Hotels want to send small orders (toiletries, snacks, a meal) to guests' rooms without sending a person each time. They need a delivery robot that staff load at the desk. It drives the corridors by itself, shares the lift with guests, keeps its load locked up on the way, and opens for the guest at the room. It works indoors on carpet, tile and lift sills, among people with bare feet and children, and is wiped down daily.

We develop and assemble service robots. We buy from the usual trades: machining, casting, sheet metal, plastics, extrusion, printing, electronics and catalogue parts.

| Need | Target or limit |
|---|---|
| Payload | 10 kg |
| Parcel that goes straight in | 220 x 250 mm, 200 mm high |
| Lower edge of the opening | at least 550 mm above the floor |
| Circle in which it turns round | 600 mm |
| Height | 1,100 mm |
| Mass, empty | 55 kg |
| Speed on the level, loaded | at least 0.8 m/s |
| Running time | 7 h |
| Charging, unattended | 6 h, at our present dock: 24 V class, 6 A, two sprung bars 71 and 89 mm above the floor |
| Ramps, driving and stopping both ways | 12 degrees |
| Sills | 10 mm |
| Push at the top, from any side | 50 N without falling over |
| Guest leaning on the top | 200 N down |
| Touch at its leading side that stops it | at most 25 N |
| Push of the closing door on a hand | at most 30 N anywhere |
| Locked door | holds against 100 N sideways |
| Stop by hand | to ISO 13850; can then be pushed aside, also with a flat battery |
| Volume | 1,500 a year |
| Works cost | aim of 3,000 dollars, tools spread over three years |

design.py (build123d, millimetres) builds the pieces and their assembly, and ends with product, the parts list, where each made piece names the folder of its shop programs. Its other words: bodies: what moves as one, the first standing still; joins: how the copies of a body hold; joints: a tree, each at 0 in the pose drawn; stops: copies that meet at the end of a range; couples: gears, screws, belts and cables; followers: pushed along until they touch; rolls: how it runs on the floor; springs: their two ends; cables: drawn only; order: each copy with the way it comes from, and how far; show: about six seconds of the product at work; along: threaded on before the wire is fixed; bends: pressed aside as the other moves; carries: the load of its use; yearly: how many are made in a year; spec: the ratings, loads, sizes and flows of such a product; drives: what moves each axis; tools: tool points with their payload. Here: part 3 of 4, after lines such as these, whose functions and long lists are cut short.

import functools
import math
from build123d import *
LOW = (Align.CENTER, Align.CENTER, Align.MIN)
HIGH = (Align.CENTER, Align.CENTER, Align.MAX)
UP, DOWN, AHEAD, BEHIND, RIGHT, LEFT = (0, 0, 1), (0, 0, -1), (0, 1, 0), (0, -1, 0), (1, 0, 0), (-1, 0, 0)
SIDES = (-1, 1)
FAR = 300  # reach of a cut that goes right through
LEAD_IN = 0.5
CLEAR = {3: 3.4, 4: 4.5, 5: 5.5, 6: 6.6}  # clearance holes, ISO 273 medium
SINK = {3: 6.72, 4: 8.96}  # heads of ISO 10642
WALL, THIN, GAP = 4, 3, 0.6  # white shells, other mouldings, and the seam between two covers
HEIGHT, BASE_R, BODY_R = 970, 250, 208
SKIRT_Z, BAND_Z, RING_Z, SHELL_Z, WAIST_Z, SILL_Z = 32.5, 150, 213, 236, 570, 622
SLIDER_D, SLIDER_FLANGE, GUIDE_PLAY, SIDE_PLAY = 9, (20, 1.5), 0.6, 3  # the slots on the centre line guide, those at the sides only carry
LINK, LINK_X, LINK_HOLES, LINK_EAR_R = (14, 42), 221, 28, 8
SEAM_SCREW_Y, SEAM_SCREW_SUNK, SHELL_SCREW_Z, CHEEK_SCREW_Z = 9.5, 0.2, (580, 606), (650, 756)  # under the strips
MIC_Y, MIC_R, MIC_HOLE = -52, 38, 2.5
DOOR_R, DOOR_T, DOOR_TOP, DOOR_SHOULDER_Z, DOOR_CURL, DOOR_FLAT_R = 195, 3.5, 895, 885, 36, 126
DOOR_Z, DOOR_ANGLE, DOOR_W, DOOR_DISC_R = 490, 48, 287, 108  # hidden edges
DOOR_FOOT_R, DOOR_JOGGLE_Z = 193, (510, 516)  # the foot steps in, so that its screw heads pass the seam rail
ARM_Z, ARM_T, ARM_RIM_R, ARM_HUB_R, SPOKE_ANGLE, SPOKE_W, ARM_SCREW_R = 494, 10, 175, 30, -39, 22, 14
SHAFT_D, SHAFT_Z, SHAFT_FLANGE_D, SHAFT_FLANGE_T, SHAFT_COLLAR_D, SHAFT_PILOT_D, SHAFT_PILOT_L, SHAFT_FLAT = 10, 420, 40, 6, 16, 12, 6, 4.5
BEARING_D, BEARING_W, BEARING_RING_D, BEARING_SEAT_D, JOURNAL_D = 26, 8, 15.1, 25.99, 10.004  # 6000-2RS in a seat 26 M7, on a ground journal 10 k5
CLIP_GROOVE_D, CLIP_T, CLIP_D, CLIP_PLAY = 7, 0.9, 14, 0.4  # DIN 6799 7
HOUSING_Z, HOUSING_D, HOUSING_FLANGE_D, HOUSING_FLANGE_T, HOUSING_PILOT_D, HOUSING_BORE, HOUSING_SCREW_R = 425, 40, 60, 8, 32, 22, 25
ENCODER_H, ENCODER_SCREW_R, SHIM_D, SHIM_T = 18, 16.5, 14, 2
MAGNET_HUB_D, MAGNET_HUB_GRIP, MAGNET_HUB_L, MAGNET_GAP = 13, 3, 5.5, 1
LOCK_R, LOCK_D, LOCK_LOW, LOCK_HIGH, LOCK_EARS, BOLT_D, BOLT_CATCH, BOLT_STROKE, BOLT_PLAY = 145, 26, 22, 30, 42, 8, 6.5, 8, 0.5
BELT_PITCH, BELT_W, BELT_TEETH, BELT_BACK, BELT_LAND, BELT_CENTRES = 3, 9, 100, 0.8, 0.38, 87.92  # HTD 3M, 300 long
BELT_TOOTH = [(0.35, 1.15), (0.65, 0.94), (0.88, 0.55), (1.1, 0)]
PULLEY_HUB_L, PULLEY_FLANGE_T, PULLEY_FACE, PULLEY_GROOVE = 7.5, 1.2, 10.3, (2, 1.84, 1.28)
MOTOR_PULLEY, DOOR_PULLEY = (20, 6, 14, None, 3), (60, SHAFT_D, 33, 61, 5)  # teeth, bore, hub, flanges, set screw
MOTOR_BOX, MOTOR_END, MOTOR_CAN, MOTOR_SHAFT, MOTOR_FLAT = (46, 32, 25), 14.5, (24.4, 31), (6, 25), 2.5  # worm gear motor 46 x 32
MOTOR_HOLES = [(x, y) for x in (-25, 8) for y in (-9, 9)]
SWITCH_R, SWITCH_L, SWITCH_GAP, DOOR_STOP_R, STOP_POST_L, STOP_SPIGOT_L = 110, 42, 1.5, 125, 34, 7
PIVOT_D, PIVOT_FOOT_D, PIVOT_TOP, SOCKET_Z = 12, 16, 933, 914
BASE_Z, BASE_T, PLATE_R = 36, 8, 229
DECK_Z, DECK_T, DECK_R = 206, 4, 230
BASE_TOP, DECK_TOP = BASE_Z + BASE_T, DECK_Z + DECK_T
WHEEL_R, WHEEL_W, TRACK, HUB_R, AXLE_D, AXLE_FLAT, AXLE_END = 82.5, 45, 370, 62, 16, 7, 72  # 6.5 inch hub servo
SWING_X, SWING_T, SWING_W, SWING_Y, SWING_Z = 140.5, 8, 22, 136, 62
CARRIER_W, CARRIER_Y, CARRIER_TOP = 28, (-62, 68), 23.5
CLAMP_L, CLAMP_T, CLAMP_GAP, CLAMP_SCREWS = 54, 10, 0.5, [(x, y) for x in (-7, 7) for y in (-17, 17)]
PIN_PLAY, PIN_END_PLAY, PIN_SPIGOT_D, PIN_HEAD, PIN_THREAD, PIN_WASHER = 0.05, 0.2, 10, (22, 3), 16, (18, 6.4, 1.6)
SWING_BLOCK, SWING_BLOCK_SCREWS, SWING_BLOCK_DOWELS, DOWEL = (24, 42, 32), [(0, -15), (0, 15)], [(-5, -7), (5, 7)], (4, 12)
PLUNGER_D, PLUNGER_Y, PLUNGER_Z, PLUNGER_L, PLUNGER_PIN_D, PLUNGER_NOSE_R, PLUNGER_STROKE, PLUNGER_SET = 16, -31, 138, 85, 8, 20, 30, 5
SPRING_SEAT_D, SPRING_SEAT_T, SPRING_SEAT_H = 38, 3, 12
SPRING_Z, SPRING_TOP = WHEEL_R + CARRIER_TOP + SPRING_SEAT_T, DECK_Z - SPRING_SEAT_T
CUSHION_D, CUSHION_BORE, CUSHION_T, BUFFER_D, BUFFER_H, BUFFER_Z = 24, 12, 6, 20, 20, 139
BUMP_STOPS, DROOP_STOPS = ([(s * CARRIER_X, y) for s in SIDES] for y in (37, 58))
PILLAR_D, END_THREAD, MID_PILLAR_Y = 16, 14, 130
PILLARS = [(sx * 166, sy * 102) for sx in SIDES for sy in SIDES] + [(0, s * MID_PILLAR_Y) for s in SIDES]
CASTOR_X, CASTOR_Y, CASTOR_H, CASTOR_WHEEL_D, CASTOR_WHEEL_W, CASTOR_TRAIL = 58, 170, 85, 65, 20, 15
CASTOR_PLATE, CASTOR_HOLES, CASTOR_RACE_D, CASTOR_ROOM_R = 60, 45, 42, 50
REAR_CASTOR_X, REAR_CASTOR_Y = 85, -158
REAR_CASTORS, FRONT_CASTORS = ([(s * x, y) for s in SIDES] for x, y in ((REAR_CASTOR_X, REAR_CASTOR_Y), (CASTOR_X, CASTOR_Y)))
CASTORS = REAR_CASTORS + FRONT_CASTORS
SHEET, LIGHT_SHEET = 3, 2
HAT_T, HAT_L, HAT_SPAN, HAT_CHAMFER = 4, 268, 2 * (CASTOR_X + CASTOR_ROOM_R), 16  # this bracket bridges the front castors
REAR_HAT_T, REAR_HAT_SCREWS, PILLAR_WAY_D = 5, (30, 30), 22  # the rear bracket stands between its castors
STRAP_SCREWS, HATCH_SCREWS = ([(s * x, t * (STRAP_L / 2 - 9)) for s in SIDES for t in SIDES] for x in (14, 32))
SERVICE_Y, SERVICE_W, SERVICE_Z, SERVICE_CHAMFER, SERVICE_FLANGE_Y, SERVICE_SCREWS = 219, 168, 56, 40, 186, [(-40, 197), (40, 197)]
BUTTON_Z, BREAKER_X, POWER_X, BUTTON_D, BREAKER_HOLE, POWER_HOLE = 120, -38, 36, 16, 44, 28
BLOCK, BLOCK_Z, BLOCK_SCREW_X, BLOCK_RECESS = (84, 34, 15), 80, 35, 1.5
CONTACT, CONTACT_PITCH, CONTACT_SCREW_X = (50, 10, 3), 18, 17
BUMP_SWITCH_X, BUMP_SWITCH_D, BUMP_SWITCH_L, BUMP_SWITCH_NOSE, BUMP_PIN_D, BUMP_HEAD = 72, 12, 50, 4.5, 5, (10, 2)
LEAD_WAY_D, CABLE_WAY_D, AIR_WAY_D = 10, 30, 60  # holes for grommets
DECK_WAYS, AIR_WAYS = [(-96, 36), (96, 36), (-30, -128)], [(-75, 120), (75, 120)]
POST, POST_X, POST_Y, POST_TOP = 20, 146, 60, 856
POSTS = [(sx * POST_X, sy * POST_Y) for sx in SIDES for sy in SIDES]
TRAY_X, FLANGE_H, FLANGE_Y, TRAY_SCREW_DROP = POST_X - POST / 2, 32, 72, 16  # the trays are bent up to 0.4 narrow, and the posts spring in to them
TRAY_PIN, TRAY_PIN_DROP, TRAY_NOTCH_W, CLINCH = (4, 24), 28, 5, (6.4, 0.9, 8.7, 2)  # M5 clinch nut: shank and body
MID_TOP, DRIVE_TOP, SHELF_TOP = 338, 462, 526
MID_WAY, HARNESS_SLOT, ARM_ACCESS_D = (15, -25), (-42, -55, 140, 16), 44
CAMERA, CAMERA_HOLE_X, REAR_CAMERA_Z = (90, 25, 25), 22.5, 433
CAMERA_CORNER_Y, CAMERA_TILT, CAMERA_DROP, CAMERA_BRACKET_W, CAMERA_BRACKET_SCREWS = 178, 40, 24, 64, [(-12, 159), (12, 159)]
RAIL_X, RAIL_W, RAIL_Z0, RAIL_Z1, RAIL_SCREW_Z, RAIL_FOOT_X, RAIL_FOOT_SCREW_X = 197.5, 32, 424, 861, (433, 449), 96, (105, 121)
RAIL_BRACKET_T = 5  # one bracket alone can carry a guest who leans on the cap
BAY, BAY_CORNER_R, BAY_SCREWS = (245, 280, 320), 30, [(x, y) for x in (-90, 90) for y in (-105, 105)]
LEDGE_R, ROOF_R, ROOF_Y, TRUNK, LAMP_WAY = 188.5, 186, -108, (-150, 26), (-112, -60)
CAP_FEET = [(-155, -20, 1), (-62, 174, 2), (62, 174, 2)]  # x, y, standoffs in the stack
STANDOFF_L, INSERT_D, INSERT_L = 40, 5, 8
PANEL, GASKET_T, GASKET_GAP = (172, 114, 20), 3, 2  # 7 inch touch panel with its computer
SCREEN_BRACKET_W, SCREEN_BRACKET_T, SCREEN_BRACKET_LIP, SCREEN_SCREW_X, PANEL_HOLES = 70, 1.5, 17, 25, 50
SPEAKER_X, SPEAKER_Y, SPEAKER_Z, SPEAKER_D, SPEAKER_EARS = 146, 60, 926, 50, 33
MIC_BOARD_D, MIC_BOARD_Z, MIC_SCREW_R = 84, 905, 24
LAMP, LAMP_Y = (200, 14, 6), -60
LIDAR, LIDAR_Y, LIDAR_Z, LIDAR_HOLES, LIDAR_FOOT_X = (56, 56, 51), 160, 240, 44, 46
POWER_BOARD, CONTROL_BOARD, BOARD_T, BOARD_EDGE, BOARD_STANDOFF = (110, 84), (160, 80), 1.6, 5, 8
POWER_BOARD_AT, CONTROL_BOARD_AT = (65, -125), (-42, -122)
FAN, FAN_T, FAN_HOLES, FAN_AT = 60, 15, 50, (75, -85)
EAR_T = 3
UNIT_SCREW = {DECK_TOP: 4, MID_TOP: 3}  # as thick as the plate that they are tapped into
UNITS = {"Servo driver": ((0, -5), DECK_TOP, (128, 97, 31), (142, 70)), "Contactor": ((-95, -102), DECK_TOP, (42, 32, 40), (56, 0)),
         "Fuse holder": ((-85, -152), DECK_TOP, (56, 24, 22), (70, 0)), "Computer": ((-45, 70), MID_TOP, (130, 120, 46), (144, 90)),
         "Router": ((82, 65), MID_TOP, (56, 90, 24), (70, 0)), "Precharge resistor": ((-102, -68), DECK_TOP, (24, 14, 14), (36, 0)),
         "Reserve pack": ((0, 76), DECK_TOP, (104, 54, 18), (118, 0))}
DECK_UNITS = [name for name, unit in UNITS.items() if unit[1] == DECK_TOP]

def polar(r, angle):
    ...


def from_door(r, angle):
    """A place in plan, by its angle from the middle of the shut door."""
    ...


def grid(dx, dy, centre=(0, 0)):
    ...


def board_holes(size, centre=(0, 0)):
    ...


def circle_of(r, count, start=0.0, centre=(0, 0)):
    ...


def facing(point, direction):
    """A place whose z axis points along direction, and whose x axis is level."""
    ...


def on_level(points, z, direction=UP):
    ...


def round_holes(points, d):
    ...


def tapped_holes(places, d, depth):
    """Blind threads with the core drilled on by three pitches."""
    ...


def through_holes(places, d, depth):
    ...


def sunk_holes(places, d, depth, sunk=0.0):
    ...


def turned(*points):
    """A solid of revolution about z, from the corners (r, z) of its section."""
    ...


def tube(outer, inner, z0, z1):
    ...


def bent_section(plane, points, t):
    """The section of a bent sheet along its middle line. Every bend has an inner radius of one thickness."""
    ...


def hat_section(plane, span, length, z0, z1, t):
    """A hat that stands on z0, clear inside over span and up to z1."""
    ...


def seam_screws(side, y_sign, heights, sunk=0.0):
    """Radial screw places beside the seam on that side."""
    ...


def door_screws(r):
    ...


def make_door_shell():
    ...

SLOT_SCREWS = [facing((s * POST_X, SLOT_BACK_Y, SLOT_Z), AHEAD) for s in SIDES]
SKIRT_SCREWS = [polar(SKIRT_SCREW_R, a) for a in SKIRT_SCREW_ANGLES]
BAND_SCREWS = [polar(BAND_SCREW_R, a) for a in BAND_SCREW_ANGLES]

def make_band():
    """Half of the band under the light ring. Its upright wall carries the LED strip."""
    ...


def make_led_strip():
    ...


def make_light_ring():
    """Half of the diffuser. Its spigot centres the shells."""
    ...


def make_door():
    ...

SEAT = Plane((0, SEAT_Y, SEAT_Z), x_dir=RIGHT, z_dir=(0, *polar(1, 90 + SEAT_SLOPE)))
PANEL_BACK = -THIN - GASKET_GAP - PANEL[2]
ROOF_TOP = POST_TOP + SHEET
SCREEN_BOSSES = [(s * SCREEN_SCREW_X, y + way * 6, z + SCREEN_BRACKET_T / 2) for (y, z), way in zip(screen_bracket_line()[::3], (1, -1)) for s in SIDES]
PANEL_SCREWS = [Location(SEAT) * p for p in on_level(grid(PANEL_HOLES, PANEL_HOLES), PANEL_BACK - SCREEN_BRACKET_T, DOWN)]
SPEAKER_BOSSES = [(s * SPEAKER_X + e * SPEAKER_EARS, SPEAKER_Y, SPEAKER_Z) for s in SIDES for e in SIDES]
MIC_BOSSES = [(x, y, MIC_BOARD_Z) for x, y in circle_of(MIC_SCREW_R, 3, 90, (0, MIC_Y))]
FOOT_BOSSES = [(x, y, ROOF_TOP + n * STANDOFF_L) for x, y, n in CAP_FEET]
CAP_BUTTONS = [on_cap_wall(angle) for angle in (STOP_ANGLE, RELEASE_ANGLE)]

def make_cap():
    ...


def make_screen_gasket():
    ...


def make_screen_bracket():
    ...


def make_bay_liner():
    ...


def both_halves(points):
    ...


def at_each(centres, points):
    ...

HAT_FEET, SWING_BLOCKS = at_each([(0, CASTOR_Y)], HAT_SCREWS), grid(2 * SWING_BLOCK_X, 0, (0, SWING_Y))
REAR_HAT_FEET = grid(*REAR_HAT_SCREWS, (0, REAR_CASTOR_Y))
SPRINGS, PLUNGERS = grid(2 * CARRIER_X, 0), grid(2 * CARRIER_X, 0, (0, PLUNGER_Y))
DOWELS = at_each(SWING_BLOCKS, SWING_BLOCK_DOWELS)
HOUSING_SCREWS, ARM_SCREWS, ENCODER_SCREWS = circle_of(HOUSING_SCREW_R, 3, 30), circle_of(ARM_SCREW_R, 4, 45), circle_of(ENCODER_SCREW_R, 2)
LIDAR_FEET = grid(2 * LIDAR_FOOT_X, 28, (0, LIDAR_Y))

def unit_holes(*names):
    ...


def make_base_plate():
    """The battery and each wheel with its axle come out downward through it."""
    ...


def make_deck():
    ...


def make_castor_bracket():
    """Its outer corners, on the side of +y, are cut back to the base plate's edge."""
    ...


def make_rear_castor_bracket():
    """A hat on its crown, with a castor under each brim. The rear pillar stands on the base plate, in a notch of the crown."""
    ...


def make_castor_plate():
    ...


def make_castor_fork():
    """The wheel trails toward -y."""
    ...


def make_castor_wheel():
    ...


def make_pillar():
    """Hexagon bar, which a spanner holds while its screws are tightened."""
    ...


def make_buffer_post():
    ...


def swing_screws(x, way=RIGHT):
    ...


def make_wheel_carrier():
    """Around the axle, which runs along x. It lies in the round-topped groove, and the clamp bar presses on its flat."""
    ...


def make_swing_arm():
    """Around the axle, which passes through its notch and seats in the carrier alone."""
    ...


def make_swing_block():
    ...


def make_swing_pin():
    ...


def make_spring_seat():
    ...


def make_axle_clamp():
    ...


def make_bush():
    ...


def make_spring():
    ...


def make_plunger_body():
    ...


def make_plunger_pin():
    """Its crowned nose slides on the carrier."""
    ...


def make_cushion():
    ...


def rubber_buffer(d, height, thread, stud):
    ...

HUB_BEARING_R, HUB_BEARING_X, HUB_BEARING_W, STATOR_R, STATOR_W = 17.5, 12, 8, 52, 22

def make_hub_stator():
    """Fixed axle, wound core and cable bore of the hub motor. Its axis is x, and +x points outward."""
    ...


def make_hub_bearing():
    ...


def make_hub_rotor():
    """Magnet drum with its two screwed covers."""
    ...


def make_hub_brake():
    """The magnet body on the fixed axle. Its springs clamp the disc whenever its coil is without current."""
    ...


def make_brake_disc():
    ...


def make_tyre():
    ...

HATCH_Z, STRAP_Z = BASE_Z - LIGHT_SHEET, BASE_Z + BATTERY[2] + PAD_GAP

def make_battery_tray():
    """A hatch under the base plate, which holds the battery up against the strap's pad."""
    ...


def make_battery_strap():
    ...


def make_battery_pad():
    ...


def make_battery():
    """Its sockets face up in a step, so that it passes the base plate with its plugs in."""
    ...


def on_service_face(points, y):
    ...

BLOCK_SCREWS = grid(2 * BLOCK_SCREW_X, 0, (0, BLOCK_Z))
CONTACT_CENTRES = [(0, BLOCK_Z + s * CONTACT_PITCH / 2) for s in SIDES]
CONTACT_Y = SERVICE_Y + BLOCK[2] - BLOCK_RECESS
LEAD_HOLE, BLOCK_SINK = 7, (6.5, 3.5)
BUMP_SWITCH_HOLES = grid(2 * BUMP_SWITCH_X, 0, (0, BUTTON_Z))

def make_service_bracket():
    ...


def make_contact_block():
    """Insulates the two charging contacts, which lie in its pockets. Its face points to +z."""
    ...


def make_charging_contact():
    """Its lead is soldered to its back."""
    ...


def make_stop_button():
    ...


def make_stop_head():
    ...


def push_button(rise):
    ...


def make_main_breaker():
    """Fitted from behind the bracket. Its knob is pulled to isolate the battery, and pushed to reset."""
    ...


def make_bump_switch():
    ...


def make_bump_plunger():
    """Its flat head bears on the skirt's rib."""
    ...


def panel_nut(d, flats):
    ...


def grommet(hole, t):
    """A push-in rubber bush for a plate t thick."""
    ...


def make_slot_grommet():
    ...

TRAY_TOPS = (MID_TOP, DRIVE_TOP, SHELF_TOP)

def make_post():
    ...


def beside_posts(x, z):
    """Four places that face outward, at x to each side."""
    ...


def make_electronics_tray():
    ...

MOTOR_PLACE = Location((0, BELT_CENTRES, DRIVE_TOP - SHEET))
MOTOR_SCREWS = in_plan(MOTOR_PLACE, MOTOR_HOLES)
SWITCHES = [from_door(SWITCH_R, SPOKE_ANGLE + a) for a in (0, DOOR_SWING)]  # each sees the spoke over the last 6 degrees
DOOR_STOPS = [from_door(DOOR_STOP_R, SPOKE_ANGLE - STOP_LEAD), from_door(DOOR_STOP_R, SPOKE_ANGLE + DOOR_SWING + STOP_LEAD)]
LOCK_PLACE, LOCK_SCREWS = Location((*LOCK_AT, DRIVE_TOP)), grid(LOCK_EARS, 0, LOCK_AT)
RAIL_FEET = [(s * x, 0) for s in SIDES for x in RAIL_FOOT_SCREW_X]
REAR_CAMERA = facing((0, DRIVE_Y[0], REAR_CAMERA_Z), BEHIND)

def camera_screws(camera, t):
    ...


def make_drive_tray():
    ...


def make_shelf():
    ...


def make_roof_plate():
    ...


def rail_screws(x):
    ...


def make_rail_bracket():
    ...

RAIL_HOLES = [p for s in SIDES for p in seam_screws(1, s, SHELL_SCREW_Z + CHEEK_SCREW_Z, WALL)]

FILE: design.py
def make_seam_rail():
    """Joins the shells behind their seam. Its outer face has their inner radius. A cap that is leant on lands on its top."""
    with BuildPart() as rail:
        with BuildSketch(Plane.XY.offset(RAIL_Z0)):
            Circle(BODY_R - WALL)
            with Locations((RAIL_X, 0)):
                Rectangle(RAIL_W, RAIL_W, align=(Align.MIN, Align.CENTER), mode=Mode.INTERSECT)
        extrude(amount=RAIL_Z1 - RAIL_Z0)
        through_holes(RAIL_HOLES, 4, 10)
        sunk_holes(rail_screws(BODY_R - WALL), 3, 10)
    return rail.part


CAMERA_DOWN, CAMERA_LOOK = Vector(0, *polar(1, -90 - CAMERA_TILT)), Vector(0, *polar(1, -CAMERA_TILT))
CAMERA_CORNER = Vector(0, CAMERA_CORNER_Y, POST_TOP - LIGHT_SHEET / 2)
FRONT_CAMERA = facing(CAMERA_CORNER + CAMERA_DOWN * CAMERA_DROP + CAMERA_LOOK * LIGHT_SHEET / 2, CAMERA_LOOK)


def make_camera_bracket():
    end = CAMERA_CORNER + CAMERA_DOWN * (CAMERA_DROP + CAMERA[1] / 2)
    line = [(CAMERA_BRACKET_SCREWS[0][1] - 7, CAMERA_CORNER.Z), (CAMERA_CORNER.Y, CAMERA_CORNER.Z), (end.Y, end.Z)]
    with BuildPart() as bracket:
        extrude(bent_section(Plane.YZ, line, LIGHT_SHEET), amount=CAMERA_BRACKET_W / 2, both=True)
        through_holes(on_level(CAMERA_BRACKET_SCREWS, POST_TOP), CLEAR[4], 2 * LIGHT_SHEET)
        through_holes(camera_screws(FRONT_CAMERA, 0), CLEAR[3], 2 * LIGHT_SHEET)
    return bracket.part


def make_lidar_bracket():
    with BuildPart() as bracket:
        extrude(hat_section(Plane.XZ.offset(-LIDAR_Y), LIDAR[0] + 10, 2 * LIDAR_FOOT_X + 16, DECK_TOP, LIDAR_Z - LIGHT_SHEET, LIGHT_SHEET), amount=LIDAR[1] / 2, both=True)
        through_holes(on_level(LIDAR_FEET, DECK_TOP), CLEAR[4], 2 * LIGHT_SHEET)
        through_holes(on_level(grid(LIDAR_HOLES, LIDAR_HOLES, (0, LIDAR_Y)), LIDAR_Z), CLEAR[3], 2 * LIGHT_SHEET)
    return bracket.part


# ==== Door drive ====
PULLEY_Z = DRIVE_TOP + 3.5
PULLEY_L = PULLEY_HUB_L + 2 * PULLEY_FLANGE_T + PULLEY_FACE
HOUSING_TOP, HOUSING_SEAT = PULLEY_Z - SHIM_T, DRIVE_TOP - SHEET
PULLEY_SCREW_H = PULLEY_L - PULLEY_HUB_L / 2
SET_SCREW_Z, CLIP_Z = PULLEY_Z + PULLEY_SCREW_H, HOUSING_Z - CLIP_PLAY - CLIP_T
ARM_THREAD, ENCODER_THREAD, FLAT_W = 10, 8, 6


def make_door_arm():
    """One spoke, set to the side so that it clears the posts, and a rim inside the door."""
    with BuildPart() as arm:
        with BuildSketch(Plane.XY.offset(ARM_Z)) as outline:
            Circle(DOOR_FOOT_R - DOOR_T)
            Circle(ARM_RIM_R, mode=Mode.SUBTRACT)
            Polygon((0, 0), from_door(2 * FAR, -DOOR_ANGLE), from_door(2 * FAR, DOOR_ANGLE), align=None, mode=Mode.INTERSECT)
            Circle(ARM_HUB_R)
            with Locations(Location((0, 0), SPOKE_ANGLE)):
                Rectangle(SPOKE_W, ARM_RIM_R + 2, align=(Align.CENTER, Align.MAX))
            roots = [v for v in outline.vertices() if abs(Vector(v).rotate(Axis.Z, -SPOKE_ANGLE).X) < SPOKE_W / 2 + 0.1 and v.Y < -1 and Vector(v).length < ARM_RIM_R + 1]
            fillet(roots, 8)
            Circle(SHAFT_PILOT_D / 2, mode=Mode.SUBTRACT)
            round_holes(ARM_SCREWS, CLEAR[4])
        extrude(amount=ARM_T)
        tapped_holes(door_screws(DOOR_FOOT_R - DOOR_T), 3, ARM_THREAD)
    return arm.part

def shaft_profile():
    """r, z from the foot up: bearing and pulley seat, collar, flange and the arm's pilot."""
    r, collar, flange, pilot, top = JOURNAL_D / 2, PULLEY_Z + PULLEY_L, ARM_Z - SHAFT_FLANGE_T, SHAFT_PILOT_D / 2 - 0.015, ARM_Z + SHAFT_PILOT_L
    return [(r - 0.5, SHAFT_Z), (r, SHAFT_Z + 0.5), (r, collar), (SHAFT_COLLAR_D / 2, collar), (SHAFT_COLLAR_D / 2, flange), (SHAFT_FLANGE_D / 2, flange),
            (SHAFT_FLANGE_D / 2, ARM_Z), (pilot, ARM_Z), (pilot, top - 0.5), (pilot - 0.5, top)]


def make_door_shaft():
    profile = shaft_profile()
    with BuildPart() as shaft:
        add(turned((0, SHAFT_Z), *profile, (0, profile[-1][1])))
        add(tube(2 * SHAFT_D, CLIP_GROOVE_D, CLIP_Z - 0.05, CLIP_Z + CLIP_T + 0.05), mode=Mode.SUBTRACT)
        with Locations((SHAFT_FLAT, 0, SET_SCREW_Z)):  # flat for the pulley's set screw
            Box(SHAFT_D, SHAFT_D, FLAT_W, align=(Align.MIN, Align.CENTER, Align.CENTER), mode=Mode.SUBTRACT)
        through_holes(on_level(ARM_SCREWS, ARM_Z), 4, SHAFT_FLANGE_T + 1)
    return shaft.part


def make_bearing_housing():
    seat, flange = BEARING_SEAT_D / 2, HOUSING_SEAT - HOUSING_FLANGE_T
    with BuildPart() as housing:
        add(turned((seat + 0.5, HOUSING_Z), (HOUSING_D / 2, HOUSING_Z), (HOUSING_D / 2, flange), (HOUSING_FLANGE_D / 2, flange), (HOUSING_FLANGE_D / 2, HOUSING_SEAT),
                   (HOUSING_PILOT_D / 2, HOUSING_SEAT), (HOUSING_PILOT_D / 2, HOUSING_TOP - 0.5), (HOUSING_PILOT_D / 2 - 0.5, HOUSING_TOP), (seat + 0.5, HOUSING_TOP), (seat, HOUSING_TOP - 0.5),
                   (seat, HOUSING_TOP - BEARING_W), (HOUSING_BORE / 2, HOUSING_TOP - BEARING_W), (HOUSING_BORE / 2, HOUSING_Z + BEARING_W), (seat, HOUSING_Z + BEARING_W), (seat, HOUSING_Z + 0.5)))
        with Locations(*on_level(HOUSING_SCREWS, HOUSING_SEAT)):
            Cylinder(2, HOUSING_FLANGE_T, align=HIGH, mode=Mode.SUBTRACT)
        tapped_holes(on_level(ENCODER_SCREWS, HOUSING_Z, DOWN), 3, ENCODER_THREAD)
    return housing.part


def make_bearing_inner():
    return tube(BEARING_RING_D, SHAFT_D, 0, BEARING_W)


def make_bearing_outer():
    return tube(BEARING_D, BEARING_RING_D + 0.1, 0, BEARING_W)


def make_shaft_clip():
    with BuildPart() as clip:
        with BuildSketch():
            Circle(CLIP_D / 2)
            Circle(CLIP_GROOVE_D / 2, mode=Mode.SUBTRACT)
            Rectangle(CLIP_D, CLIP_GROOVE_D - 1.2, align=(Align.MIN, Align.CENTER), mode=Mode.SUBTRACT)
        extrude(amount=CLIP_T)
    return clip.part


def make_door_encoder():
    with BuildPart() as encoder:
        Cylinder(HOUSING_D / 2, ENCODER_H, align=HIGH)
        Cylinder(BEARING_D / 2 - 2, HOUSING_Z - SHAFT_Z + MAGNET_HUB_L + MAGNET_GAP, align=HIGH, mode=Mode.SUBTRACT)
        through_holes(on_level(ENCODER_SCREWS, 0), CLEAR[3], ENCODER_H)
    return encoder.part


def make_encoder_magnet():
    """A plastic hub that is pushed on to the shaft's end, and holds the 6 x 2.5 magnet in its face, 3 mm off the steel."""
    r, bore = MAGNET_HUB_D / 2, SHAFT_D / 2 - 0.02
    return turned((0, -MAGNET_HUB_L), (r, -MAGNET_HUB_L), (r, MAGNET_HUB_GRIP), (bore, MAGNET_HUB_GRIP), (bore, 0), (0, 0))


def make_door_lock():
    with BuildPart() as lock:
        with BuildSketch():
            RectangleRounded(LOCK_EARS + 12, LOCK_D + 4, 8)
            round_holes(grid(LOCK_EARS, 0), CLEAR[4])
        extrude(amount=EAR_T)
        with Locations((0, 0, -LOCK_LOW)):
            Cylinder(LOCK_D / 2, LOCK_LOW + LOCK_HIGH, align=LOW)
        Cylinder(BOLT_D / 2 + 0.05, LOCK_HIGH, align=LOW, mode=Mode.SUBTRACT)
        Cylinder(BOLT_D / 2 + 2.1, 10 + BOLT_STROKE, align=HIGH, mode=Mode.SUBTRACT)  # the plunger's room
    return lock.part


def make_lock_bolt():
    """Its spring holds it up beside the arm's spoke: a hand's push on the shut door goes into the drive tray, and not through belt and worm."""
    r, top = BOLT_D / 2, ARM_Z + BOLT_CATCH - DRIVE_TOP
    return turned((0, -10), (r + 2, -10), (r + 2, 0), (r, 0), (r, top - LEAD_IN), (r - LEAD_IN, top), (0, top))


def pitch_radius(teeth):
    return teeth * BELT_PITCH / (2 * math.pi)


def timing_pulley(teeth, bore, hub, flange, screw):
    """Teeth below, next to the bearing, and hub above."""
    mouth, floor, depth = PULLEY_GROOVE
    tips, rim = pitch_radius(teeth) - BELT_LAND, PULLEY_L - PULLEY_HUB_L
    with BuildPart() as pulley:
        with BuildSketch():
            Circle(tips)
            with PolarLocations(tips, teeth):
                Polygon((0.3, mouth / 2), (-depth, floor / 2 - 0.3), (-depth, 0.3 - floor / 2), (0.3, -mouth / 2), align=None, mode=Mode.SUBTRACT)
        extrude(amount=rim)
        if flange:
            with Locations((0, 0, 0), (0, 0, rim - PULLEY_FLANGE_T)):
                Cylinder(flange / 2, PULLEY_FLANGE_T, align=LOW)
        Cylinder(hub / 2, PULLEY_L, align=LOW)
        Cylinder(bore / 2, 3 * PULLEY_L, mode=Mode.SUBTRACT)
        with Locations(facing((0, 0, PULLEY_SCREW_H), RIGHT)):
            Cylinder(screw / 2, hub, align=LOW, mode=Mode.SUBTRACT)
    return pulley.part


def belt_point(s, h):
    """The point s along the belt from the top of the door's pulley, and h outside the pitch line. The motor lies along +x."""
    r1, r2 = pitch_radius(DOOR_PULLEY[0]), pitch_radius(MOTOR_PULLEY[0])
    a = math.asin((r1 - r2) / BELT_CENTRES)
    run, wrap = BELT_CENTRES * math.cos(a), r2 * (math.pi - 2 * a)
    if s < run:
        return (r1 + h) * math.sin(a) + s * math.cos(a), (r1 + h) * math.cos(a) - s * math.sin(a)
    if s < run + wrap:
        t = math.pi / 2 - a - (s - run) / r2
        return BELT_CENTRES + (r2 + h) * math.cos(t), (r2 + h) * math.sin(t)
    s -= run + wrap
    if s < run:
        return BELT_CENTRES + (r2 + h) * math.sin(a) - s * math.cos(a), -(r2 + h) * math.cos(a) - s * math.sin(a)
    t = a - math.pi / 2 - (s - run) / r1
    return (r1 + h) * math.cos(t), (r1 + h) * math.sin(t)


def make_door_belt():
    half = [(u, -BELT_LAND - depth) for u, depth in BELT_TOOTH]
    inside = [belt_point((k + 0.9) * BELT_PITCH + u, h) for k in range(BELT_TEETH) for u, h in [(-u, h) for u, h in half[::-1]] + half]
    r1, r2 = (pitch_radius(p[0]) + BELT_BACK for p in (DOOR_PULLEY, MOTOR_PULLEY))
    a = math.asin((r1 - r2) / BELT_CENTRES)
    (x1, y1), (x2, y2) = (r1 * math.sin(a), r1 * math.cos(a)), (BELT_CENTRES + r2 * math.sin(a), r2 * math.cos(a))
    with BuildPart() as belt:
        with BuildLine() as back:
            Line((x1, y1), (x2, y2))
            ThreePointArc((x2, y2), (BELT_CENTRES + r2, 0), (x2, -y2))
            Line((x2, -y2), (x1, -y1))
            ThreePointArc((x1, -y1), (-r1, 0), (x1, y1))
        extrude(Face(back.wire(), [Wire.make_polygon(inside)]), amount=BELT_W, dir=UP)
    return belt.part


MOTOR_BACK = MOTOR_END - MOTOR_BOX[0] - MOTOR_CAN[1]


def make_door_motor():
    with BuildPart() as motor:
        with BuildSketch():
            with Locations((MOTOR_END - MOTOR_BOX[0] / 2, 0)):
                RectangleRounded(*MOTOR_BOX[:2], 3)
        extrude(amount=-MOTOR_BOX[2])
        with Locations(facing((MOTOR_BACK, 0, -MOTOR_BOX[2] / 2), RIGHT)):
            Cylinder(MOTOR_CAN[0] / 2, MOTOR_CAN[1], align=LOW)
        Cylinder(5, 0.8, align=LOW)
        Cylinder(MOTOR_SHAFT[0] / 2 + 0.05, 2 * MOTOR_BOX[2], mode=Mode.SUBTRACT)
        with Locations(*MOTOR_HOLES):
            Cylinder(1.5, 6, align=HIGH, mode=Mode.SUBTRACT)
    return motor.part


def make_door_motor_shaft():
    d, out = MOTOR_SHAFT
    with BuildPart() as shaft:
        add(turned((0, -MOTOR_BOX[2]), (d / 2, -MOTOR_BOX[2]), (d / 2, out - 0.4), (d / 2 - 0.4, out), (0, out)))
        with Locations((MOTOR_FLAT, 0, 3)):
            Box(d, d, out, align=(Align.MIN, Align.CENTER, Align.MIN), mode=Mode.SUBTRACT)
    return shaft.part


def make_end_switch():
    return turned((0, -SWITCH_L), (4, -SWITCH_L), (4, -0.5), (3.5, 0), (0, 0))


STOP_THREAD = END_THREAD + 2


def stop_post_profile():
    r, top = CUSHION_BORE / 2, STOP_POST_L + STOP_SPIGOT_L
    return [(PILLAR_D / 2, 0), (PILLAR_D / 2, STOP_POST_L), (r, STOP_POST_L), (r, top - LEAD_IN), (r - LEAD_IN, top)]


def make_stop_post():
    """Carries a cushion beside the arm's spoke, and takes a hand's push on the door."""
    with BuildPart() as post:
        add(turned((0, 0), *stop_post_profile(), (0, STOP_POST_L + STOP_SPIGOT_L)))
        tapped_holes(on_level([(0, 0)], 0, DOWN), 6, STOP_THREAD)
    return post.part


PIVOT_SHOULDER, PIVOT_PLAY, PIVOT_THREAD = DOOR_TOP - DOOR_T - 1, 0.1, 15


def pivot_profile():
    r = (PIVOT_D - PIVOT_PLAY) / 2
    return [(PIVOT_FOOT_D / 2, ROOF_TOP), (PIVOT_FOOT_D / 2, PIVOT_SHOULDER), (r, PIVOT_SHOULDER), (r, PIVOT_TOP - 1), (r - 1, PIVOT_TOP)]


def make_door_pivot():
    """The door's upper bearing. It also props the middle of the cap."""
    with BuildPart() as pivot:
        add(turned((0, ROOF_TOP), *pivot_profile(), (0, PIVOT_TOP)))
        tapped_holes(on_level([(0, 0)], ROOF_TOP, DOWN), 5, PIVOT_THREAD)
    return pivot.part


# ==== Boards and bought electrics ====
def circuit_board(size):
    with BuildPart() as board:
        with BuildSketch():
            RectangleRounded(*size, 3)
            round_holes(board_holes(size), 3.2)
        extrude(amount=BOARD_T)
    return board.part


def make_power_board():
    return circuit_board(POWER_BOARD)


def make_control_board():
    return circuit_board(CONTROL_BOARD)


def eared_unit(name):
    seat, (length, width, height), (span, across) = UNITS[name][1:]
    with BuildPart() as unit:
        with BuildSketch():
            RectangleRounded(span + 12, across + 16, 3)
            round_holes(grid(span, across), CLEAR[UNIT_SCREW[seat]])
        extrude(amount=EAR_T)
        with BuildSketch():
            RectangleRounded(length, width, 3)
        extrude(amount=height)
    return unit.part


def make_servo_driver():
    length, width, height = UNITS["Servo driver"][2]
    with BuildPart() as driver:
        add(eared_unit("Servo driver"))
        with Locations((0, -width / 2, height - 8)):  # plug-in terminals for supply, brakes and CAN
            Box(70, 16, 10)
        with Locations(*[(s * length / 2, 0, height - 8) for s in SIDES]):  # one motor plug at each end
            Box(12, 30, 10)
    return driver.part


def make_contactor():
    with BuildPart() as contactor:
        add(eared_unit("Contactor"))
        with Locations(*[(s * 12, 0, UNITS["Contactor"][2][2]) for s in SIDES]):
            Cylinder(4, 8, align=LOW)
    return contactor.part


def make_fuse_holder():
    return eared_unit("Fuse holder")


def make_computer():
    length, width, height = UNITS["Computer"][2]
    with BuildPart() as computer:
        add(eared_unit("Computer"))
        with Locations((0, 0, height)):
            with GridLocations(9, 0, 13, 1):  # cooling fins
                Box(5.5, width, 10, align=HIGH, mode=Mode.SUBTRACT)
        with Locations((0, -width / 2, 18)):  # row of sockets
            Box(length - 20, 4, 16)
    return computer.part


def make_router():
    length, width, height = UNITS["Router"][2]
    with BuildPart() as router:
        add(eared_unit("Router"))
        with Locations(*[(x, width / 2 - 8, height) for x in (-18, 0, 18)]):  # Wi-Fi and 4G aerials
            Cone(4.5, 3, 55, align=LOW)
    return router.part


def make_fan():
    with BuildPart() as fan:
        with BuildSketch():
            RectangleRounded(FAN, FAN, 5)
            Circle(FAN / 2 - 1.5, mode=Mode.SUBTRACT)
            round_holes(grid(FAN_HOLES, FAN_HOLES), CLEAR[3])
            Circle(14.5)
        extrude(amount=FAN_T)
        with Locations((0, 0, FAN_T / 2)):
            with PolarLocations(FAN / 2 - 8.5, 7):
                Box(15, 12, 1, rotation=(40, 0, 0))
    return fan.part


def make_lidar():
    with BuildPart() as lidar:
        with BuildSketch():
            RectangleRounded(*LIDAR[:2], 5)
        extrude(amount=30)
        add(turned((0, 30), (26, 30), (25, LIDAR[2] - 2), (23, LIDAR[2]), (0, LIDAR[2])))
        with Locations(*grid(LIDAR_HOLES, LIDAR_HOLES)):
            Cylinder(1.5, 6, align=LOW, mode=Mode.SUBTRACT)
    return lidar.part


def make_depth_camera():
    with BuildPart() as camera:
        with BuildSketch():
            RectangleRounded(*CAMERA[:2], 10)
        extrude(amount=CAMERA[2])
        with Locations(*[(x, 0, CAMERA[2]) for x in (-30, -8, 18, 32)]):
            Cylinder(4, 1, align=HIGH, mode=Mode.SUBTRACT)
        with Locations(*grid(2 * CAMERA_HOLE_X, 0)):
            Cylinder(1.5, 6, align=LOW, mode=Mode.SUBTRACT)
    return camera.part


def make_touch_panel():
    with BuildPart() as panel:
        with BuildSketch():
            RectangleRounded(*PANEL[:2], 3)
        extrude(amount=PANEL[2])
        with Locations(*[(s * (SCREEN_BRACKET_W / 2 + 12.5), 0, 0) for s in SIDES]):  # socket housings, which flank the bracket
            Box(24, 70, 6, align=HIGH)
        with Locations(*grid(PANEL_HOLES, PANEL_HOLES)):
            Cylinder(1.5, 6, align=LOW, mode=Mode.SUBTRACT)
    return panel.part


def make_speaker():
    r = SPEAKER_D / 2
    with BuildPart() as speaker:
        with BuildSketch():
            SlotCenterToCenter(2 * SPEAKER_EARS, 9)
            round_holes(grid(2 * SPEAKER_EARS, 0), CLEAR[3])
            Circle(r - 1, mode=Mode.SUBTRACT)
        extrude(amount=-1.5)
        add(turned((0, -16), (13, -16), (13, -9), (r, -2), (r, 2), (r - 3, 2), (8, -4), (0, -2)))
    return speaker.part


def make_microphone_array():
    with BuildPart() as array:
        with BuildSketch():
            Circle(MIC_BOARD_D / 2)
            round_holes(circle_of(MIC_SCREW_R, 3, 90), CLEAR[3])
        extrude(amount=-BOARD_T)
        with Locations((0, 0), *circle_of(MIC_R, 6, 90)):
            Cylinder(3, 3, align=LOW)
    return array.part


def make_bay_lamp():
    with BuildPart() as lamp:
        Box(*LAMP, align=HIGH)
        fillet(lamp.edges().filter_by(Axis.X).group_by(Axis.Z)[0], 4)
    return lamp.part


# ==== Standard parts ====
BUTTON_HEAD = {3: (5.7, 1.65), 4: (7.6, 2.2), 5: (9.5, 2.75), 6: (10.5, 3.3)}
CAP_HEAD = {3: (5.5, 3), 4: (7, 4), 6: (10, 6)}
PAN_HEAD = {2.9: (5.5, 2.4), 4.2: (8, 3.5)}
LOCK_NUT = {4: (7, 3.2, 5), 5: (8, 4.7, 6.2)}
KEY = {3: 2, 4: 2.5, 5: 3, 6: 4, 2.9: 2, 4.2: 2.5}


def screw_size(name):
    return [float(n) for n in name.split()[1].lstrip("M").split("x")]


@functools.cache
def screw(name):
    """The origin lies on the face that bears, the shank points to -z."""
    kind, (d, length) = name.split()[0], screw_size(name)
    r, tip = d / 2, [(0, -length), (d / 2 - 0.1 * d, -length), (d / 2, 0.1 * d - length)]
    if kind == "ISO7380":
        head, top = BUTTON_HEAD[d]
        outline = [*tip, (r, 0), (head / 2, 0), (head / 2, 0.15 * top), (0.45 * head, 0.45 * top), (0.25 * head, top)]
    elif kind == "ISO4762":
        head, top = CAP_HEAD[d]
        outline = [*tip, (r, 0), (head / 2, 0), (head / 2, 0.9 * top), (head / 2 - 0.1 * top, top)]
    elif kind == "TAPPING":
        head, top = PAN_HEAD[d]
        outline = [(0, -length), (0.1 * d, -length), (r, 0.8 * d - length), (r, 0), (head / 2, 0), (head / 2, 0.58 * top), (0.33 * head, top)]
    elif kind == "ISO10642":
        top, outline = 0, [*tip, (r, r - SINK[d] / 2), (SINK[d] / 2, 0)]
    else:
        top, outline = 0, [*tip, (r, 0)]
    with BuildPart() as part:
        add(turned(*outline, (0, top)))
        with BuildSketch(Plane.XY.offset(top)):
            RegularPolygon(KEY[d] / 2 - 0.25 * (kind == "ISO4026"), 6, major_radius=False)
        extrude(amount=-0.35 * d, mode=Mode.SUBTRACT)
    return part.part


def lock_nut(d):
    """ISO 10511, standing on z = 0."""
    flats, hexagon, height = LOCK_NUT[d]
    with BuildPart() as nut:
        with BuildSketch():
            RegularPolygon(flats / 2, 6, major_radius=False)
        extrude(amount=hexagon)
        with Locations((0, 0, hexagon)):
            Cone(0.47 * flats, 0.4 * flats, height - hexagon, align=LOW)
        Cylinder(d / 2, 3 * height, mode=Mode.SUBTRACT)
    return nut.part


def pin(d, length):
    r, c = d / 2, d / 10
    return turned((0, 0), (r - c, 0), (r, c), (r, length - c), (r - c, length), (0, length))


def make_tray_nut():
    shank, sunk, body, height = CLINCH
    return turned((2.5, -sunk), (shank / 2, -sunk), (shank / 2, 0), (body / 2, 0), (body / 2, height), (2.5, height))


def standoff(d, length, stud):
    with BuildPart() as part:
        with BuildSketch():
            RegularPolygon({3: 2.75, 4: 3.5}[d], 6, major_radius=False)
        extrude(amount=length)
        Cylinder(d / 2, stud, align=HIGH)
        with Locations((0, 0, length)):
            Cylinder(d / 2, min(10, length - 2), align=HIGH, mode=Mode.SUBTRACT)
    return part.part


# ==== Places ====
HALVES = [Location(), Rot(0, 0, 180)]
WHEELS = [turn * Location((TRACK / 2, 0, WHEEL_R)) for turn in HALVES[::-1]]  # left, right
CARRIERS = on_level(SPRINGS, WHEEL_R)
BUSHES = [facing((x + s * SWING_BLOCK[0] / 2, y, SWING_Z), (s, 0, 0)) for x, y in SWING_BLOCKS for s in SIDES]
SWING_PINS = [facing((s * (SWING_X + SWING_T / 2), SWING_Y, SWING_Z), (s, 0, 0)) for s in SIDES]
PIN_WASHERS = [p * facing((0, 0, -SWING_T), DOWN) for p in SWING_PINS]
SPRING_SEATS = on_level(SPRINGS, WHEEL_R + CARRIER_TOP) + on_level(SPRINGS, DECK_Z, DOWN)
TRAY_PINS = [p for top in TRAY_TOPS for p in beside_posts(POST_X + POST / 2 - TRAY_PIN[1], top - TRAY_PIN_DROP)]
TRAY_NUTS = [p * Rot(180, 0, 0) for top in TRAY_TOPS for p in beside_posts(TRAY_X - SHEET, top - TRAY_SCREW_DROP)]
BEARINGS = [Location((0, 0, z)) for z in (HOUSING_Z, HOUSING_TOP - BEARING_W)]
BUTTONS = on_service_face([(BREAKER_X, BUTTON_Z), (POWER_X, BUTTON_Z)], SERVICE_Y)
BUTTON_NUTS = [BUTTONS[0], BUTTONS[1] * facing((0, 0, -SHEET), DOWN)] + [b * facing((0, 0, -THIN - 0.3), DOWN) for b in CAP_BUTTONS]  # the cap's wall is hollow inside
CONTACTS = on_service_face(CONTACT_CENTRES, CONTACT_Y)
BUMP_SWITCHES, PLUNGER_PLACES = on_service_face(BUMP_SWITCH_HOLES, SERVICE_Y + BUMP_SWITCH_NOSE), on_level(PLUNGERS, PLUNGER_Z, DOWN)
SLIDERS = on_level(both_halves(SKIRT_SCREWS), BASE_Z)
BOARD_FEET = on_level(board_holes(POWER_BOARD, POWER_BOARD_AT), DECK_TOP) + on_level(board_holes(CONTROL_BOARD, CONTROL_BOARD_AT), MID_TOP)
CUSHIONS = on_level(DOOR_STOPS, DRIVE_TOP + STOP_POST_L)
LEAD_GROMMETS = [facing((x, SERVICE_Y - SHEET, z), BEHIND) for x, z in CONTACT_CENTRES] + on_level([LAMP_WAY], ROOF_TOP)
CABLE_GROMMETS = on_level(DECK_WAYS, DECK_Z, DOWN) + on_level([MID_WAY], MID_TOP) + on_level([TRUNK], ROOF_TOP) + [facing((0, SERVICE_Y - SHEET, BUTTON_Z), BEHIND)]
CAP_STANDOFFS = [facing((x, y, z - k * STANDOFF_L), DOWN) for k in range(2) for (x, y, z), foot in zip(FOOT_BOSSES, CAP_FEET) if k < foot[2]]


def unit_place(name):
    return Location((*UNITS[name][0], UNITS[name][1]))


def under(bosses, t):
    return [facing((x, y, z - t), DOWN) for x, y, z in bosses]


# Screws that go into tapped metal, and the set screws, come with a locking patch on the thread. The clamp screws are tightened to 4 N m.
SCREWS = {  # size, and the place of each copy
    "Bracket screw": ("ISO7380 M5x12", on_level(REAR_HAT_FEET, BASE_TOP + REAR_HAT_T) + on_level(HAT_FEET, BASE_TOP + HAT_T)),
    "Castor screw": ("ISO7380 M5x16", on_level(at_each(FRONT_CASTORS, grid(CASTOR_HOLES, CASTOR_HOLES)), CASTOR_H + HAT_T)),
    "Rear castor screw": ("ISO7380 M5x16", on_level(at_each(REAR_CASTORS, grid(CASTOR_HOLES, CASTOR_HOLES)), CASTOR_H + REAR_HAT_T)),
    "Base screw": ("ISO7380 M6x20", on_level(PILLARS, BASE_Z, DOWN)),
    "Clamp screw": ("ISO4762 M6x20", [c * p for c in CARRIERS for p in on_level(CLAMP_SCREWS, -AXLE_FLAT - CLAMP_T, DOWN)]),
    "Swing arm screw": ("ISO4762 M6x35", [c * p for s, c in zip(SIDES, CARRIERS) for p in swing_screws(-s * CARRIER_W / 2, (-s, 0, 0))]),

    "Swing pin screw": ("ISO7380 M6x16", [p * Pos(0, 0, PIN_WASHER[2]) for p in PIN_WASHERS]),
    "Swing block screw": ("ISO4762 M6x40", on_level(at_each(SWING_BLOCKS, SWING_BLOCK_SCREWS), BASE_TOP + SWING_BLOCK[2])),
    "Seat screw": ("ISO7380 M5x20", [p * Pos(0, 0, SPRING_SEAT_H) for p in SPRING_SEATS]),
    "Strap screw": ("ISO7380 M5x8", on_level(STRAP_SCREWS, BASE_TOP + LIGHT_SHEET)),
    "Hatch screw": ("ISO7380 M5x8", on_level(HATCH_SCREWS, HATCH_Z, DOWN)),
    "Post screw": ("ISO7380 M6x16", on_level(POSTS, DECK_Z, DOWN)),
    "Buffer post screw": ("ISO7380 M6x16", on_level(BUMP_STOPS, DECK_TOP)),
    "Deck screw": ("ISO7380 M6x16", on_level(PILLARS, DECK_TOP)),
    "Service screw": ("ISO7380 M5x16", on_level(SERVICE_SCREWS, DECK_TOP)),
    "Block screw": ("ISO4762 M3x16", on_service_face(BLOCK_SCREWS, SERVICE_Y + BLOCK[2] - BLOCK_SINK[1])),
    "Contact screw": ("ISO10642 M3x10", [c * p for c in CONTACTS for p in on_level(grid(2 * CONTACT_SCREW_X, 0), CONTACT[2])]),
    "Deck unit screw": ("ISO7380 M4x8", on_level(unit_holes(*DECK_UNITS), DECK_TOP + EAR_T)),
    "Tray unit screw": ("ISO7380 M3x8", on_level(unit_holes("Computer", "Router"), MID_TOP + EAR_T)),
    "Fan screw": ("ISO7380 M3x20", on_level(grid(FAN_HOLES, FAN_HOLES, FAN_AT), MID_TOP + FAN_T)),
    "Board screw": ("ISO7380 M3x6", [p * Pos(0, 0, BOARD_STANDOFF + BOARD_T) for p in BOARD_FEET]),
    "Lidar screw": ("ISO7380 M3x6", on_level(grid(LIDAR_HOLES, LIDAR_HOLES, (0, LIDAR_Y)), LIDAR_Z - LIGHT_SHEET, DOWN)),
    "Lidar foot screw": ("ISO7380 M4x8", on_level(LIDAR_FEET, DECK_TOP + LIGHT_SHEET)),
    "Band screw": ("ISO7380 M4x8", on_level(both_halves(BAND_SCREWS), RING_Z)),
    "Tray screw": ("ISO7380 M5x30", [p for top in TRAY_TOPS for p in beside_posts(POST_X + POST / 2, top - TRAY_SCREW_DROP)]),
    "Housing screw": ("ISO7380 M4x10", on_level(HOUSING_SCREWS, DRIVE_TOP)),
    "Motor screw": ("ISO7380 M3x8", on_level(MOTOR_SCREWS, DRIVE_TOP)),
    "Motor set screw": ("ISO4026 M3x4", [facing((MOTOR_FLAT + 4, BELT_CENTRES, SET_SCREW_Z), RIGHT)]),
    "Door set screw": ("ISO4026 M5x10", [facing((SHAFT_FLAT + 10, 0, SET_SCREW_Z), RIGHT)]),
    "Encoder screw": ("ISO4762 M3x25", on_level(ENCODER_SCREWS, HOUSING_Z - ENCODER_H, DOWN)),
    "Stop post screw": ("ISO7380 M6x16", on_level(DOOR_STOPS, HOUSING_SEAT, DOWN)),
    "Lock screw": ("ISO7380 M4x8", on_level(LOCK_SCREWS, DRIVE_TOP + EAR_T)),
    "Arm screw": ("ISO4762 M4x16", on_level(ARM_SCREWS, ARM_Z + ARM_T)),
    "Rear camera screw": ("ISO7380 M3x8", camera_screws(REAR_CAMERA, SHEET)),
    "Front camera screw": ("ISO7380 M3x6", camera_screws(FRONT_CAMERA, LIGHT_SHEET)),
    "Camera bracket screw": ("ISO7380 M4x12", on_level(CAMERA_BRACKET_SCREWS, ROOF_TOP)),
    "Rail foot screw": ("ISO7380 M5x16", on_level(RAIL_FEET, DRIVE_TOP + RAIL_BRACKET_T)),
    "Rail screw": ("ISO10642 M3x10", [turn * p for turn in HALVES for p in rail_screws(BODY_R - WALL)]),
    "Liner screw": ("ISO10642 M3x8", on_level(BAY_SCREWS, SHELF_TOP + THIN)),
    "Roof screw": ("ISO7380 M6x16", on_level(POSTS, ROOF_TOP)),
    "Pivot screw": ("ISO7380 M5x16", on_level([(0, 0)], POST_TOP, DOWN)),
    "Door screw": ("ISO7380 M3x12", door_screws(DOOR_FOOT_R)),
    "Panel screw": ("ISO7380 M3x6", PANEL_SCREWS),
    "Screen screw": ("TAPPING 2.9x9.5", under(SCREEN_BOSSES, SCREEN_BRACKET_T)),
    "Speaker screw": ("TAPPING 2.9x9.5", under(SPEAKER_BOSSES, 1.5)),
    "Microphone screw": ("TAPPING 2.9x9.5", under(MIC_BOSSES, BOARD_T)),
    "Cap screw": ("ISO7380 M4x10", on_level(CAP_FEET, POST_TOP, DOWN)),
    "Door shell screw": ("ISO10642 M4x10", [p for s in SIDES for p in seam_screws(s, -1, SHELL_SCREW_Z, SEAM_SCREW_SUNK)]),
    "Cheek screw": ("ISO10642 M4x10", [p for s in SIDES for p in seam_screws(s, -1, CHEEK_SCREW_Z, SEAM_SCREW_SUNK)]),
    "Sensor shell screw": ("ISO10642 M4x10", [p for s in SIDES for p in seam_screws(s, 1, SHELL_SCREW_Z + CHEEK_SCREW_Z, SEAM_SCREW_SUNK)]),
    "Slot screw": ("ISO7380 M5x12", SLOT_SCREWS),
    "Skirt screw": ("ISO7380 M5x12", on_level(both_halves(SKIRT_SCREWS), SKIRT_Z - SLIDER_FLANGE[1], DOWN)),
    "Link screw": ("ISO7380 M4x8", on_level(grid(2 * LINK_X, LINK_HOLES), SKIRT_Z, DOWN)),
}
NUTS = {"Castor": (5, HAT_T + SHEET), "Rear castor": (5, REAR_HAT_T + SHEET), "Service": (5, DECK_T + SHEET),
        "Rail foot": (5, SHEET + RAIL_BRACKET_T), "Camera bracket": (4, SHEET + LIGHT_SHEET)}  # thread, and what it clamps


def placed(places, piece):
    return [place * piece for place in places]


def screws(name):
    return placed(SCREWS[name][1], screw(SCREWS[name][0]))


def nuts(name):
    d, grip = NUTS[name]
    return placed([p * facing((0, 0, -grip), DOWN) for p in SCREWS[f"{name} screw"][1]], lock_nut(d))


if __name__ == "__main__":
    swivels = [Location((x, y, CASTOR_H)) for x, y in CASTORS]
    assembly = Compound(children=[
        Location() * make_base_plate(),  # Base plate-1
        Location((0, CASTOR_Y, 0)) * make_castor_bracket(),  # Castor bracket-1
        Location((0, REAR_CASTOR_Y, 0)) * make_rear_castor_bracket(),  # Rear castor bracket-1
        *placed(swivels, make_castor_plate()),  # Castor plate
        *placed(swivels, make_castor_fork()),  # Castor fork
        *placed(swivels, make_castor_wheel()),  # Castor wheel
        *placed(on_level(DOWELS, BASE_TOP - DOWEL[1] / 2), pin(*DOWEL)),  # Dowel
        *placed(on_level(SWING_BLOCKS, BASE_TOP), make_swing_block()),  # Swing block
        *placed(SWING_PINS, make_swing_pin()),  # Swing pin
        *placed(PIN_WASHERS, tube(*PIN_WASHER[:2], 0, PIN_WASHER[2])),  # Pin washer
        *placed(on_level(grid(2 * SWING_X, 0), WHEEL_R), make_swing_arm()),  # Swing arm
        *placed(SPRING_SEATS, make_spring_seat()),  # Spring seat
        *placed(CUSHIONS, make_cushion()),  # Cushion
        *placed(CARRIERS, make_wheel_carrier()),  # Wheel carrier
        *placed(CARRIERS, make_axle_clamp()),  # Axle clamp
        *placed(BUSHES, make_bush()),  # Bush
        *placed(WHEELS, make_hub_stator()),  # Hub stator
        *placed([w * Pos(x, 0, 0) for w in WHEELS for x in (-HUB_BEARING_X - HUB_BEARING_W, HUB_BEARING_X)], make_hub_bearing()),  # Hub bearing
        *placed(WHEELS, make_hub_rotor()),  # Hub rotor
        *placed(WHEELS, make_hub_brake()),  # Hub brake
        *placed(WHEELS, make_brake_disc()),  # Brake disc
        *placed(WHEELS, make_tyre()),  # Tyre
        *placed(on_level(SPRINGS, SPRING_Z), make_spring()),  # Spring
        *placed(PLUNGER_PLACES, make_plunger_body()),  # Plunger body
        *placed(PLUNGER_PLACES, make_plunger_pin()),  # Plunger pin
        *placed(on_level(PLUNGERS, DECK_TOP), panel_nut(PLUNGER_D, 19)),  # Plunger nut
        *placed(on_level(PILLARS, BASE_TOP), make_pillar()),  # Pillar
        *placed(on_level(BUMP_STOPS, BUFFER_Z), make_buffer_post()),  # Buffer post
        *placed(on_level(BUMP_STOPS, BUFFER_Z, DOWN) + on_level(DROOP_STOPS, BASE_TOP), rubber_buffer(BUFFER_D, BUFFER_H, 6, 10)),  # Wheel buffer
        Location() * make_battery_tray(),  # Battery tray-1
        Location() * make_battery(),  # Battery-1
        Location() * make_battery_strap(),  # Battery strap-1
        Location((0, 0, STRAP_Z)) * make_battery_pad(),  # Battery pad-1
        Location() * make_deck(),  # Deck-1
        Location() * make_service_bracket(),  # Service bracket-1
        facing((0, SERVICE_Y, BLOCK_Z), AHEAD) * make_contact_block(),  # Contact block-1
        *placed(CONTACTS, make_charging_contact()),  # Charging contact
        *placed(LEAD_GROMMETS, grommet(LEAD_WAY_D, SHEET)),  # Lead grommet
        *placed(CABLE_GROMMETS, grommet(CABLE_WAY_D, DECK_T)),  # Cable grommet
        *placed(on_level(AIR_WAYS, DECK_Z, DOWN), grommet(AIR_WAY_D, DECK_T)),  # Wide grommet
        Location((*HARNESS_SLOT[:2], MID_TOP)) * make_slot_grommet(),  # Slot grommet-1
        CAP_BUTTONS[0] * make_stop_button(),  # Stop button-1
        CAP_BUTTONS[0] * make_stop_head(),  # Stop head-1
        CAP_BUTTONS[1] * push_button(2.5),  # Release button-1
        BUTTONS[0] * make_main_breaker(),  # Main breaker-1
        BUTTONS[1] * push_button(10),  # Power button-1
        *placed(BUTTON_NUTS, panel_nut(BUTTON_D, 19)),  # Button nut
        *placed(BUMP_SWITCHES, make_bump_switch()),  # Bump switch
        *placed(BUMP_SWITCHES, make_bump_plunger()),  # Bump plunger
        *placed(on_service_face(BUMP_SWITCH_HOLES, SERVICE_Y), panel_nut(BUMP_SWITCH_D, 17)),  # Bump switch nut
        unit_place("Reserve pack") * eared_unit("Reserve pack"),  # Reserve pack-1
        unit_place("Precharge resistor") * eared_unit("Precharge resistor"),  # Precharge resistor-1
        unit_place("Servo driver") * make_servo_driver(),  # Servo driver-1
        unit_place("Contactor") * make_contactor(),  # Contactor-1
        unit_place("Fuse holder") * make_fuse_holder(),  # Fuse holder-1
        *placed(BOARD_FEET, standoff(3, BOARD_STANDOFF, 6)),  # Board standoff
        Location((*POWER_BOARD_AT, DECK_TOP + BOARD_STANDOFF)) * make_power_board(),  # Power board-1
        Location() * make_lidar_bracket(),  # Lidar bracket-1
        Location((0, LIDAR_Y, LIDAR_Z)) * make_lidar(),  # Lidar-1
        *placed(on_level(POSTS, DECK_TOP), make_post()),  # Post
        *placed(TRAY_PINS, pin(*TRAY_PIN)),  # Tray pin
        *placed(TRAY_NUTS, make_tray_nut()),  # Tray nut
        Location() * make_electronics_tray(),  # Electronics tray-1
        unit_place("Computer") * make_computer(),  # Computer-1
        unit_place("Router") * make_router(),  # Router-1
        Location((*FAN_AT, MID_TOP)) * make_fan(),  # Fan-1
        Location((*CONTROL_BOARD_AT, MID_TOP + BOARD_STANDOFF)) * make_control_board(),  # Control board-1
        Location() * make_drive_tray(),  # Drive tray-1
        Location() * make_bearing_housing(),  # Bearing housing-1
        *placed(BEARINGS, make_bearing_outer()),  # Bearing outer ring
        *placed(BEARINGS, make_bearing_inner()),  # Bearing inner ring
        Location() * make_door_shaft(),  # Door shaft-1
        Location((0, 0, HOUSING_TOP)) * tube(SHIM_D, SHAFT_D + 0.1, 0, SHIM_T),  # Shim ring-1
        Location((0, 0, CLIP_Z)) * make_shaft_clip(),  # Shaft clip-1
        Location((0, 0, PULLEY_Z)) * timing_pulley(*DOOR_PULLEY),  # Door pulley-1
        Location((0, BELT_CENTRES, PULLEY_Z)) * timing_pulley(*MOTOR_PULLEY),  # Motor pulley-1
        Location((0, 0, PULLEY_Z + PULLEY_FLANGE_T + (PULLEY_FACE - BELT_W) / 2), (0, 0, 90)) * make_door_belt(),  # Door belt-1
        MOTOR_PLACE * make_door_motor(),  # Door motor-1
        MOTOR_PLACE * make_door_motor_shaft(),  # Door motor shaft-1
        Location((0, 0, HOUSING_Z)) * make_door_encoder(),  # Door encoder-1
        Location((0, 0, SHAFT_Z)) * make_encoder_magnet(),  # Encoder magnet-1
        LOCK_PLACE * make_door_lock(),  # Door lock-1
        LOCK_PLACE * make_lock_bolt(),  # Lock bolt-1
        *placed(on_level(SWITCHES, ARM_Z - SWITCH_GAP), make_end_switch()),  # End switch
        *placed(on_level(SWITCHES, DRIVE_TOP), panel_nut(8, 13)),  # Switch nut
        *placed(on_level(DOOR_STOPS, DRIVE_TOP), make_stop_post()),  # Stop post
        Location() * make_door_arm(),  # Door arm-1
        *placed([REAR_CAMERA, FRONT_CAMERA], make_depth_camera()),  # Depth camera
        *placed(HALVES, make_rail_bracket()),  # Rail bracket
        *placed(HALVES, make_seam_rail()),  # Seam rail
        Location() * make_shelf(),  # Shelf-1
        Location() * make_bay_liner(),  # Bay liner-1
        Location() * make_roof_plate(),  # Roof plate-1
        Location((0, LAMP_Y, POST_TOP)) * make_bay_lamp(),  # Bay lamp-1
        Location() * make_camera_bracket(),  # Camera bracket-1
        Location() * make_door_pivot(),  # Door pivot-1
        Location() * make_door(),  # Door-1
        Location() * make_cap(),  # Cap-1
        *placed(under(FOOT_BOSSES, 0), tube(INSERT_D, 4, -INSERT_L, 0)),  # Insert

        *placed(CAP_STANDOFFS, standoff(4, STANDOFF_L, 8)),  # Cap standoff
        Location(SEAT.offset(-THIN - GASKET_T)) * make_screen_gasket(),  # Screen gasket-1
        Location(SEAT.offset(PANEL_BACK)) * make_touch_panel(),  # Touch panel-1
        Location() * make_screen_bracket(),  # Screen bracket-1
        *placed([Location((s * SPEAKER_X, SPEAKER_Y, SPEAKER_Z)) for s in SIDES], make_speaker()),  # Speaker
        Location((0, MIC_Y, MIC_BOARD_Z)) * make_microphone_array(),  # Microphone array-1
        *placed(HALVES, make_band()),  # Band
        *placed(HALVES, make_led_strip()),  # LED strip
        *placed(HALVES, make_light_ring()),  # Light ring
        Location() * make_door_shell(),  # Door shell-1
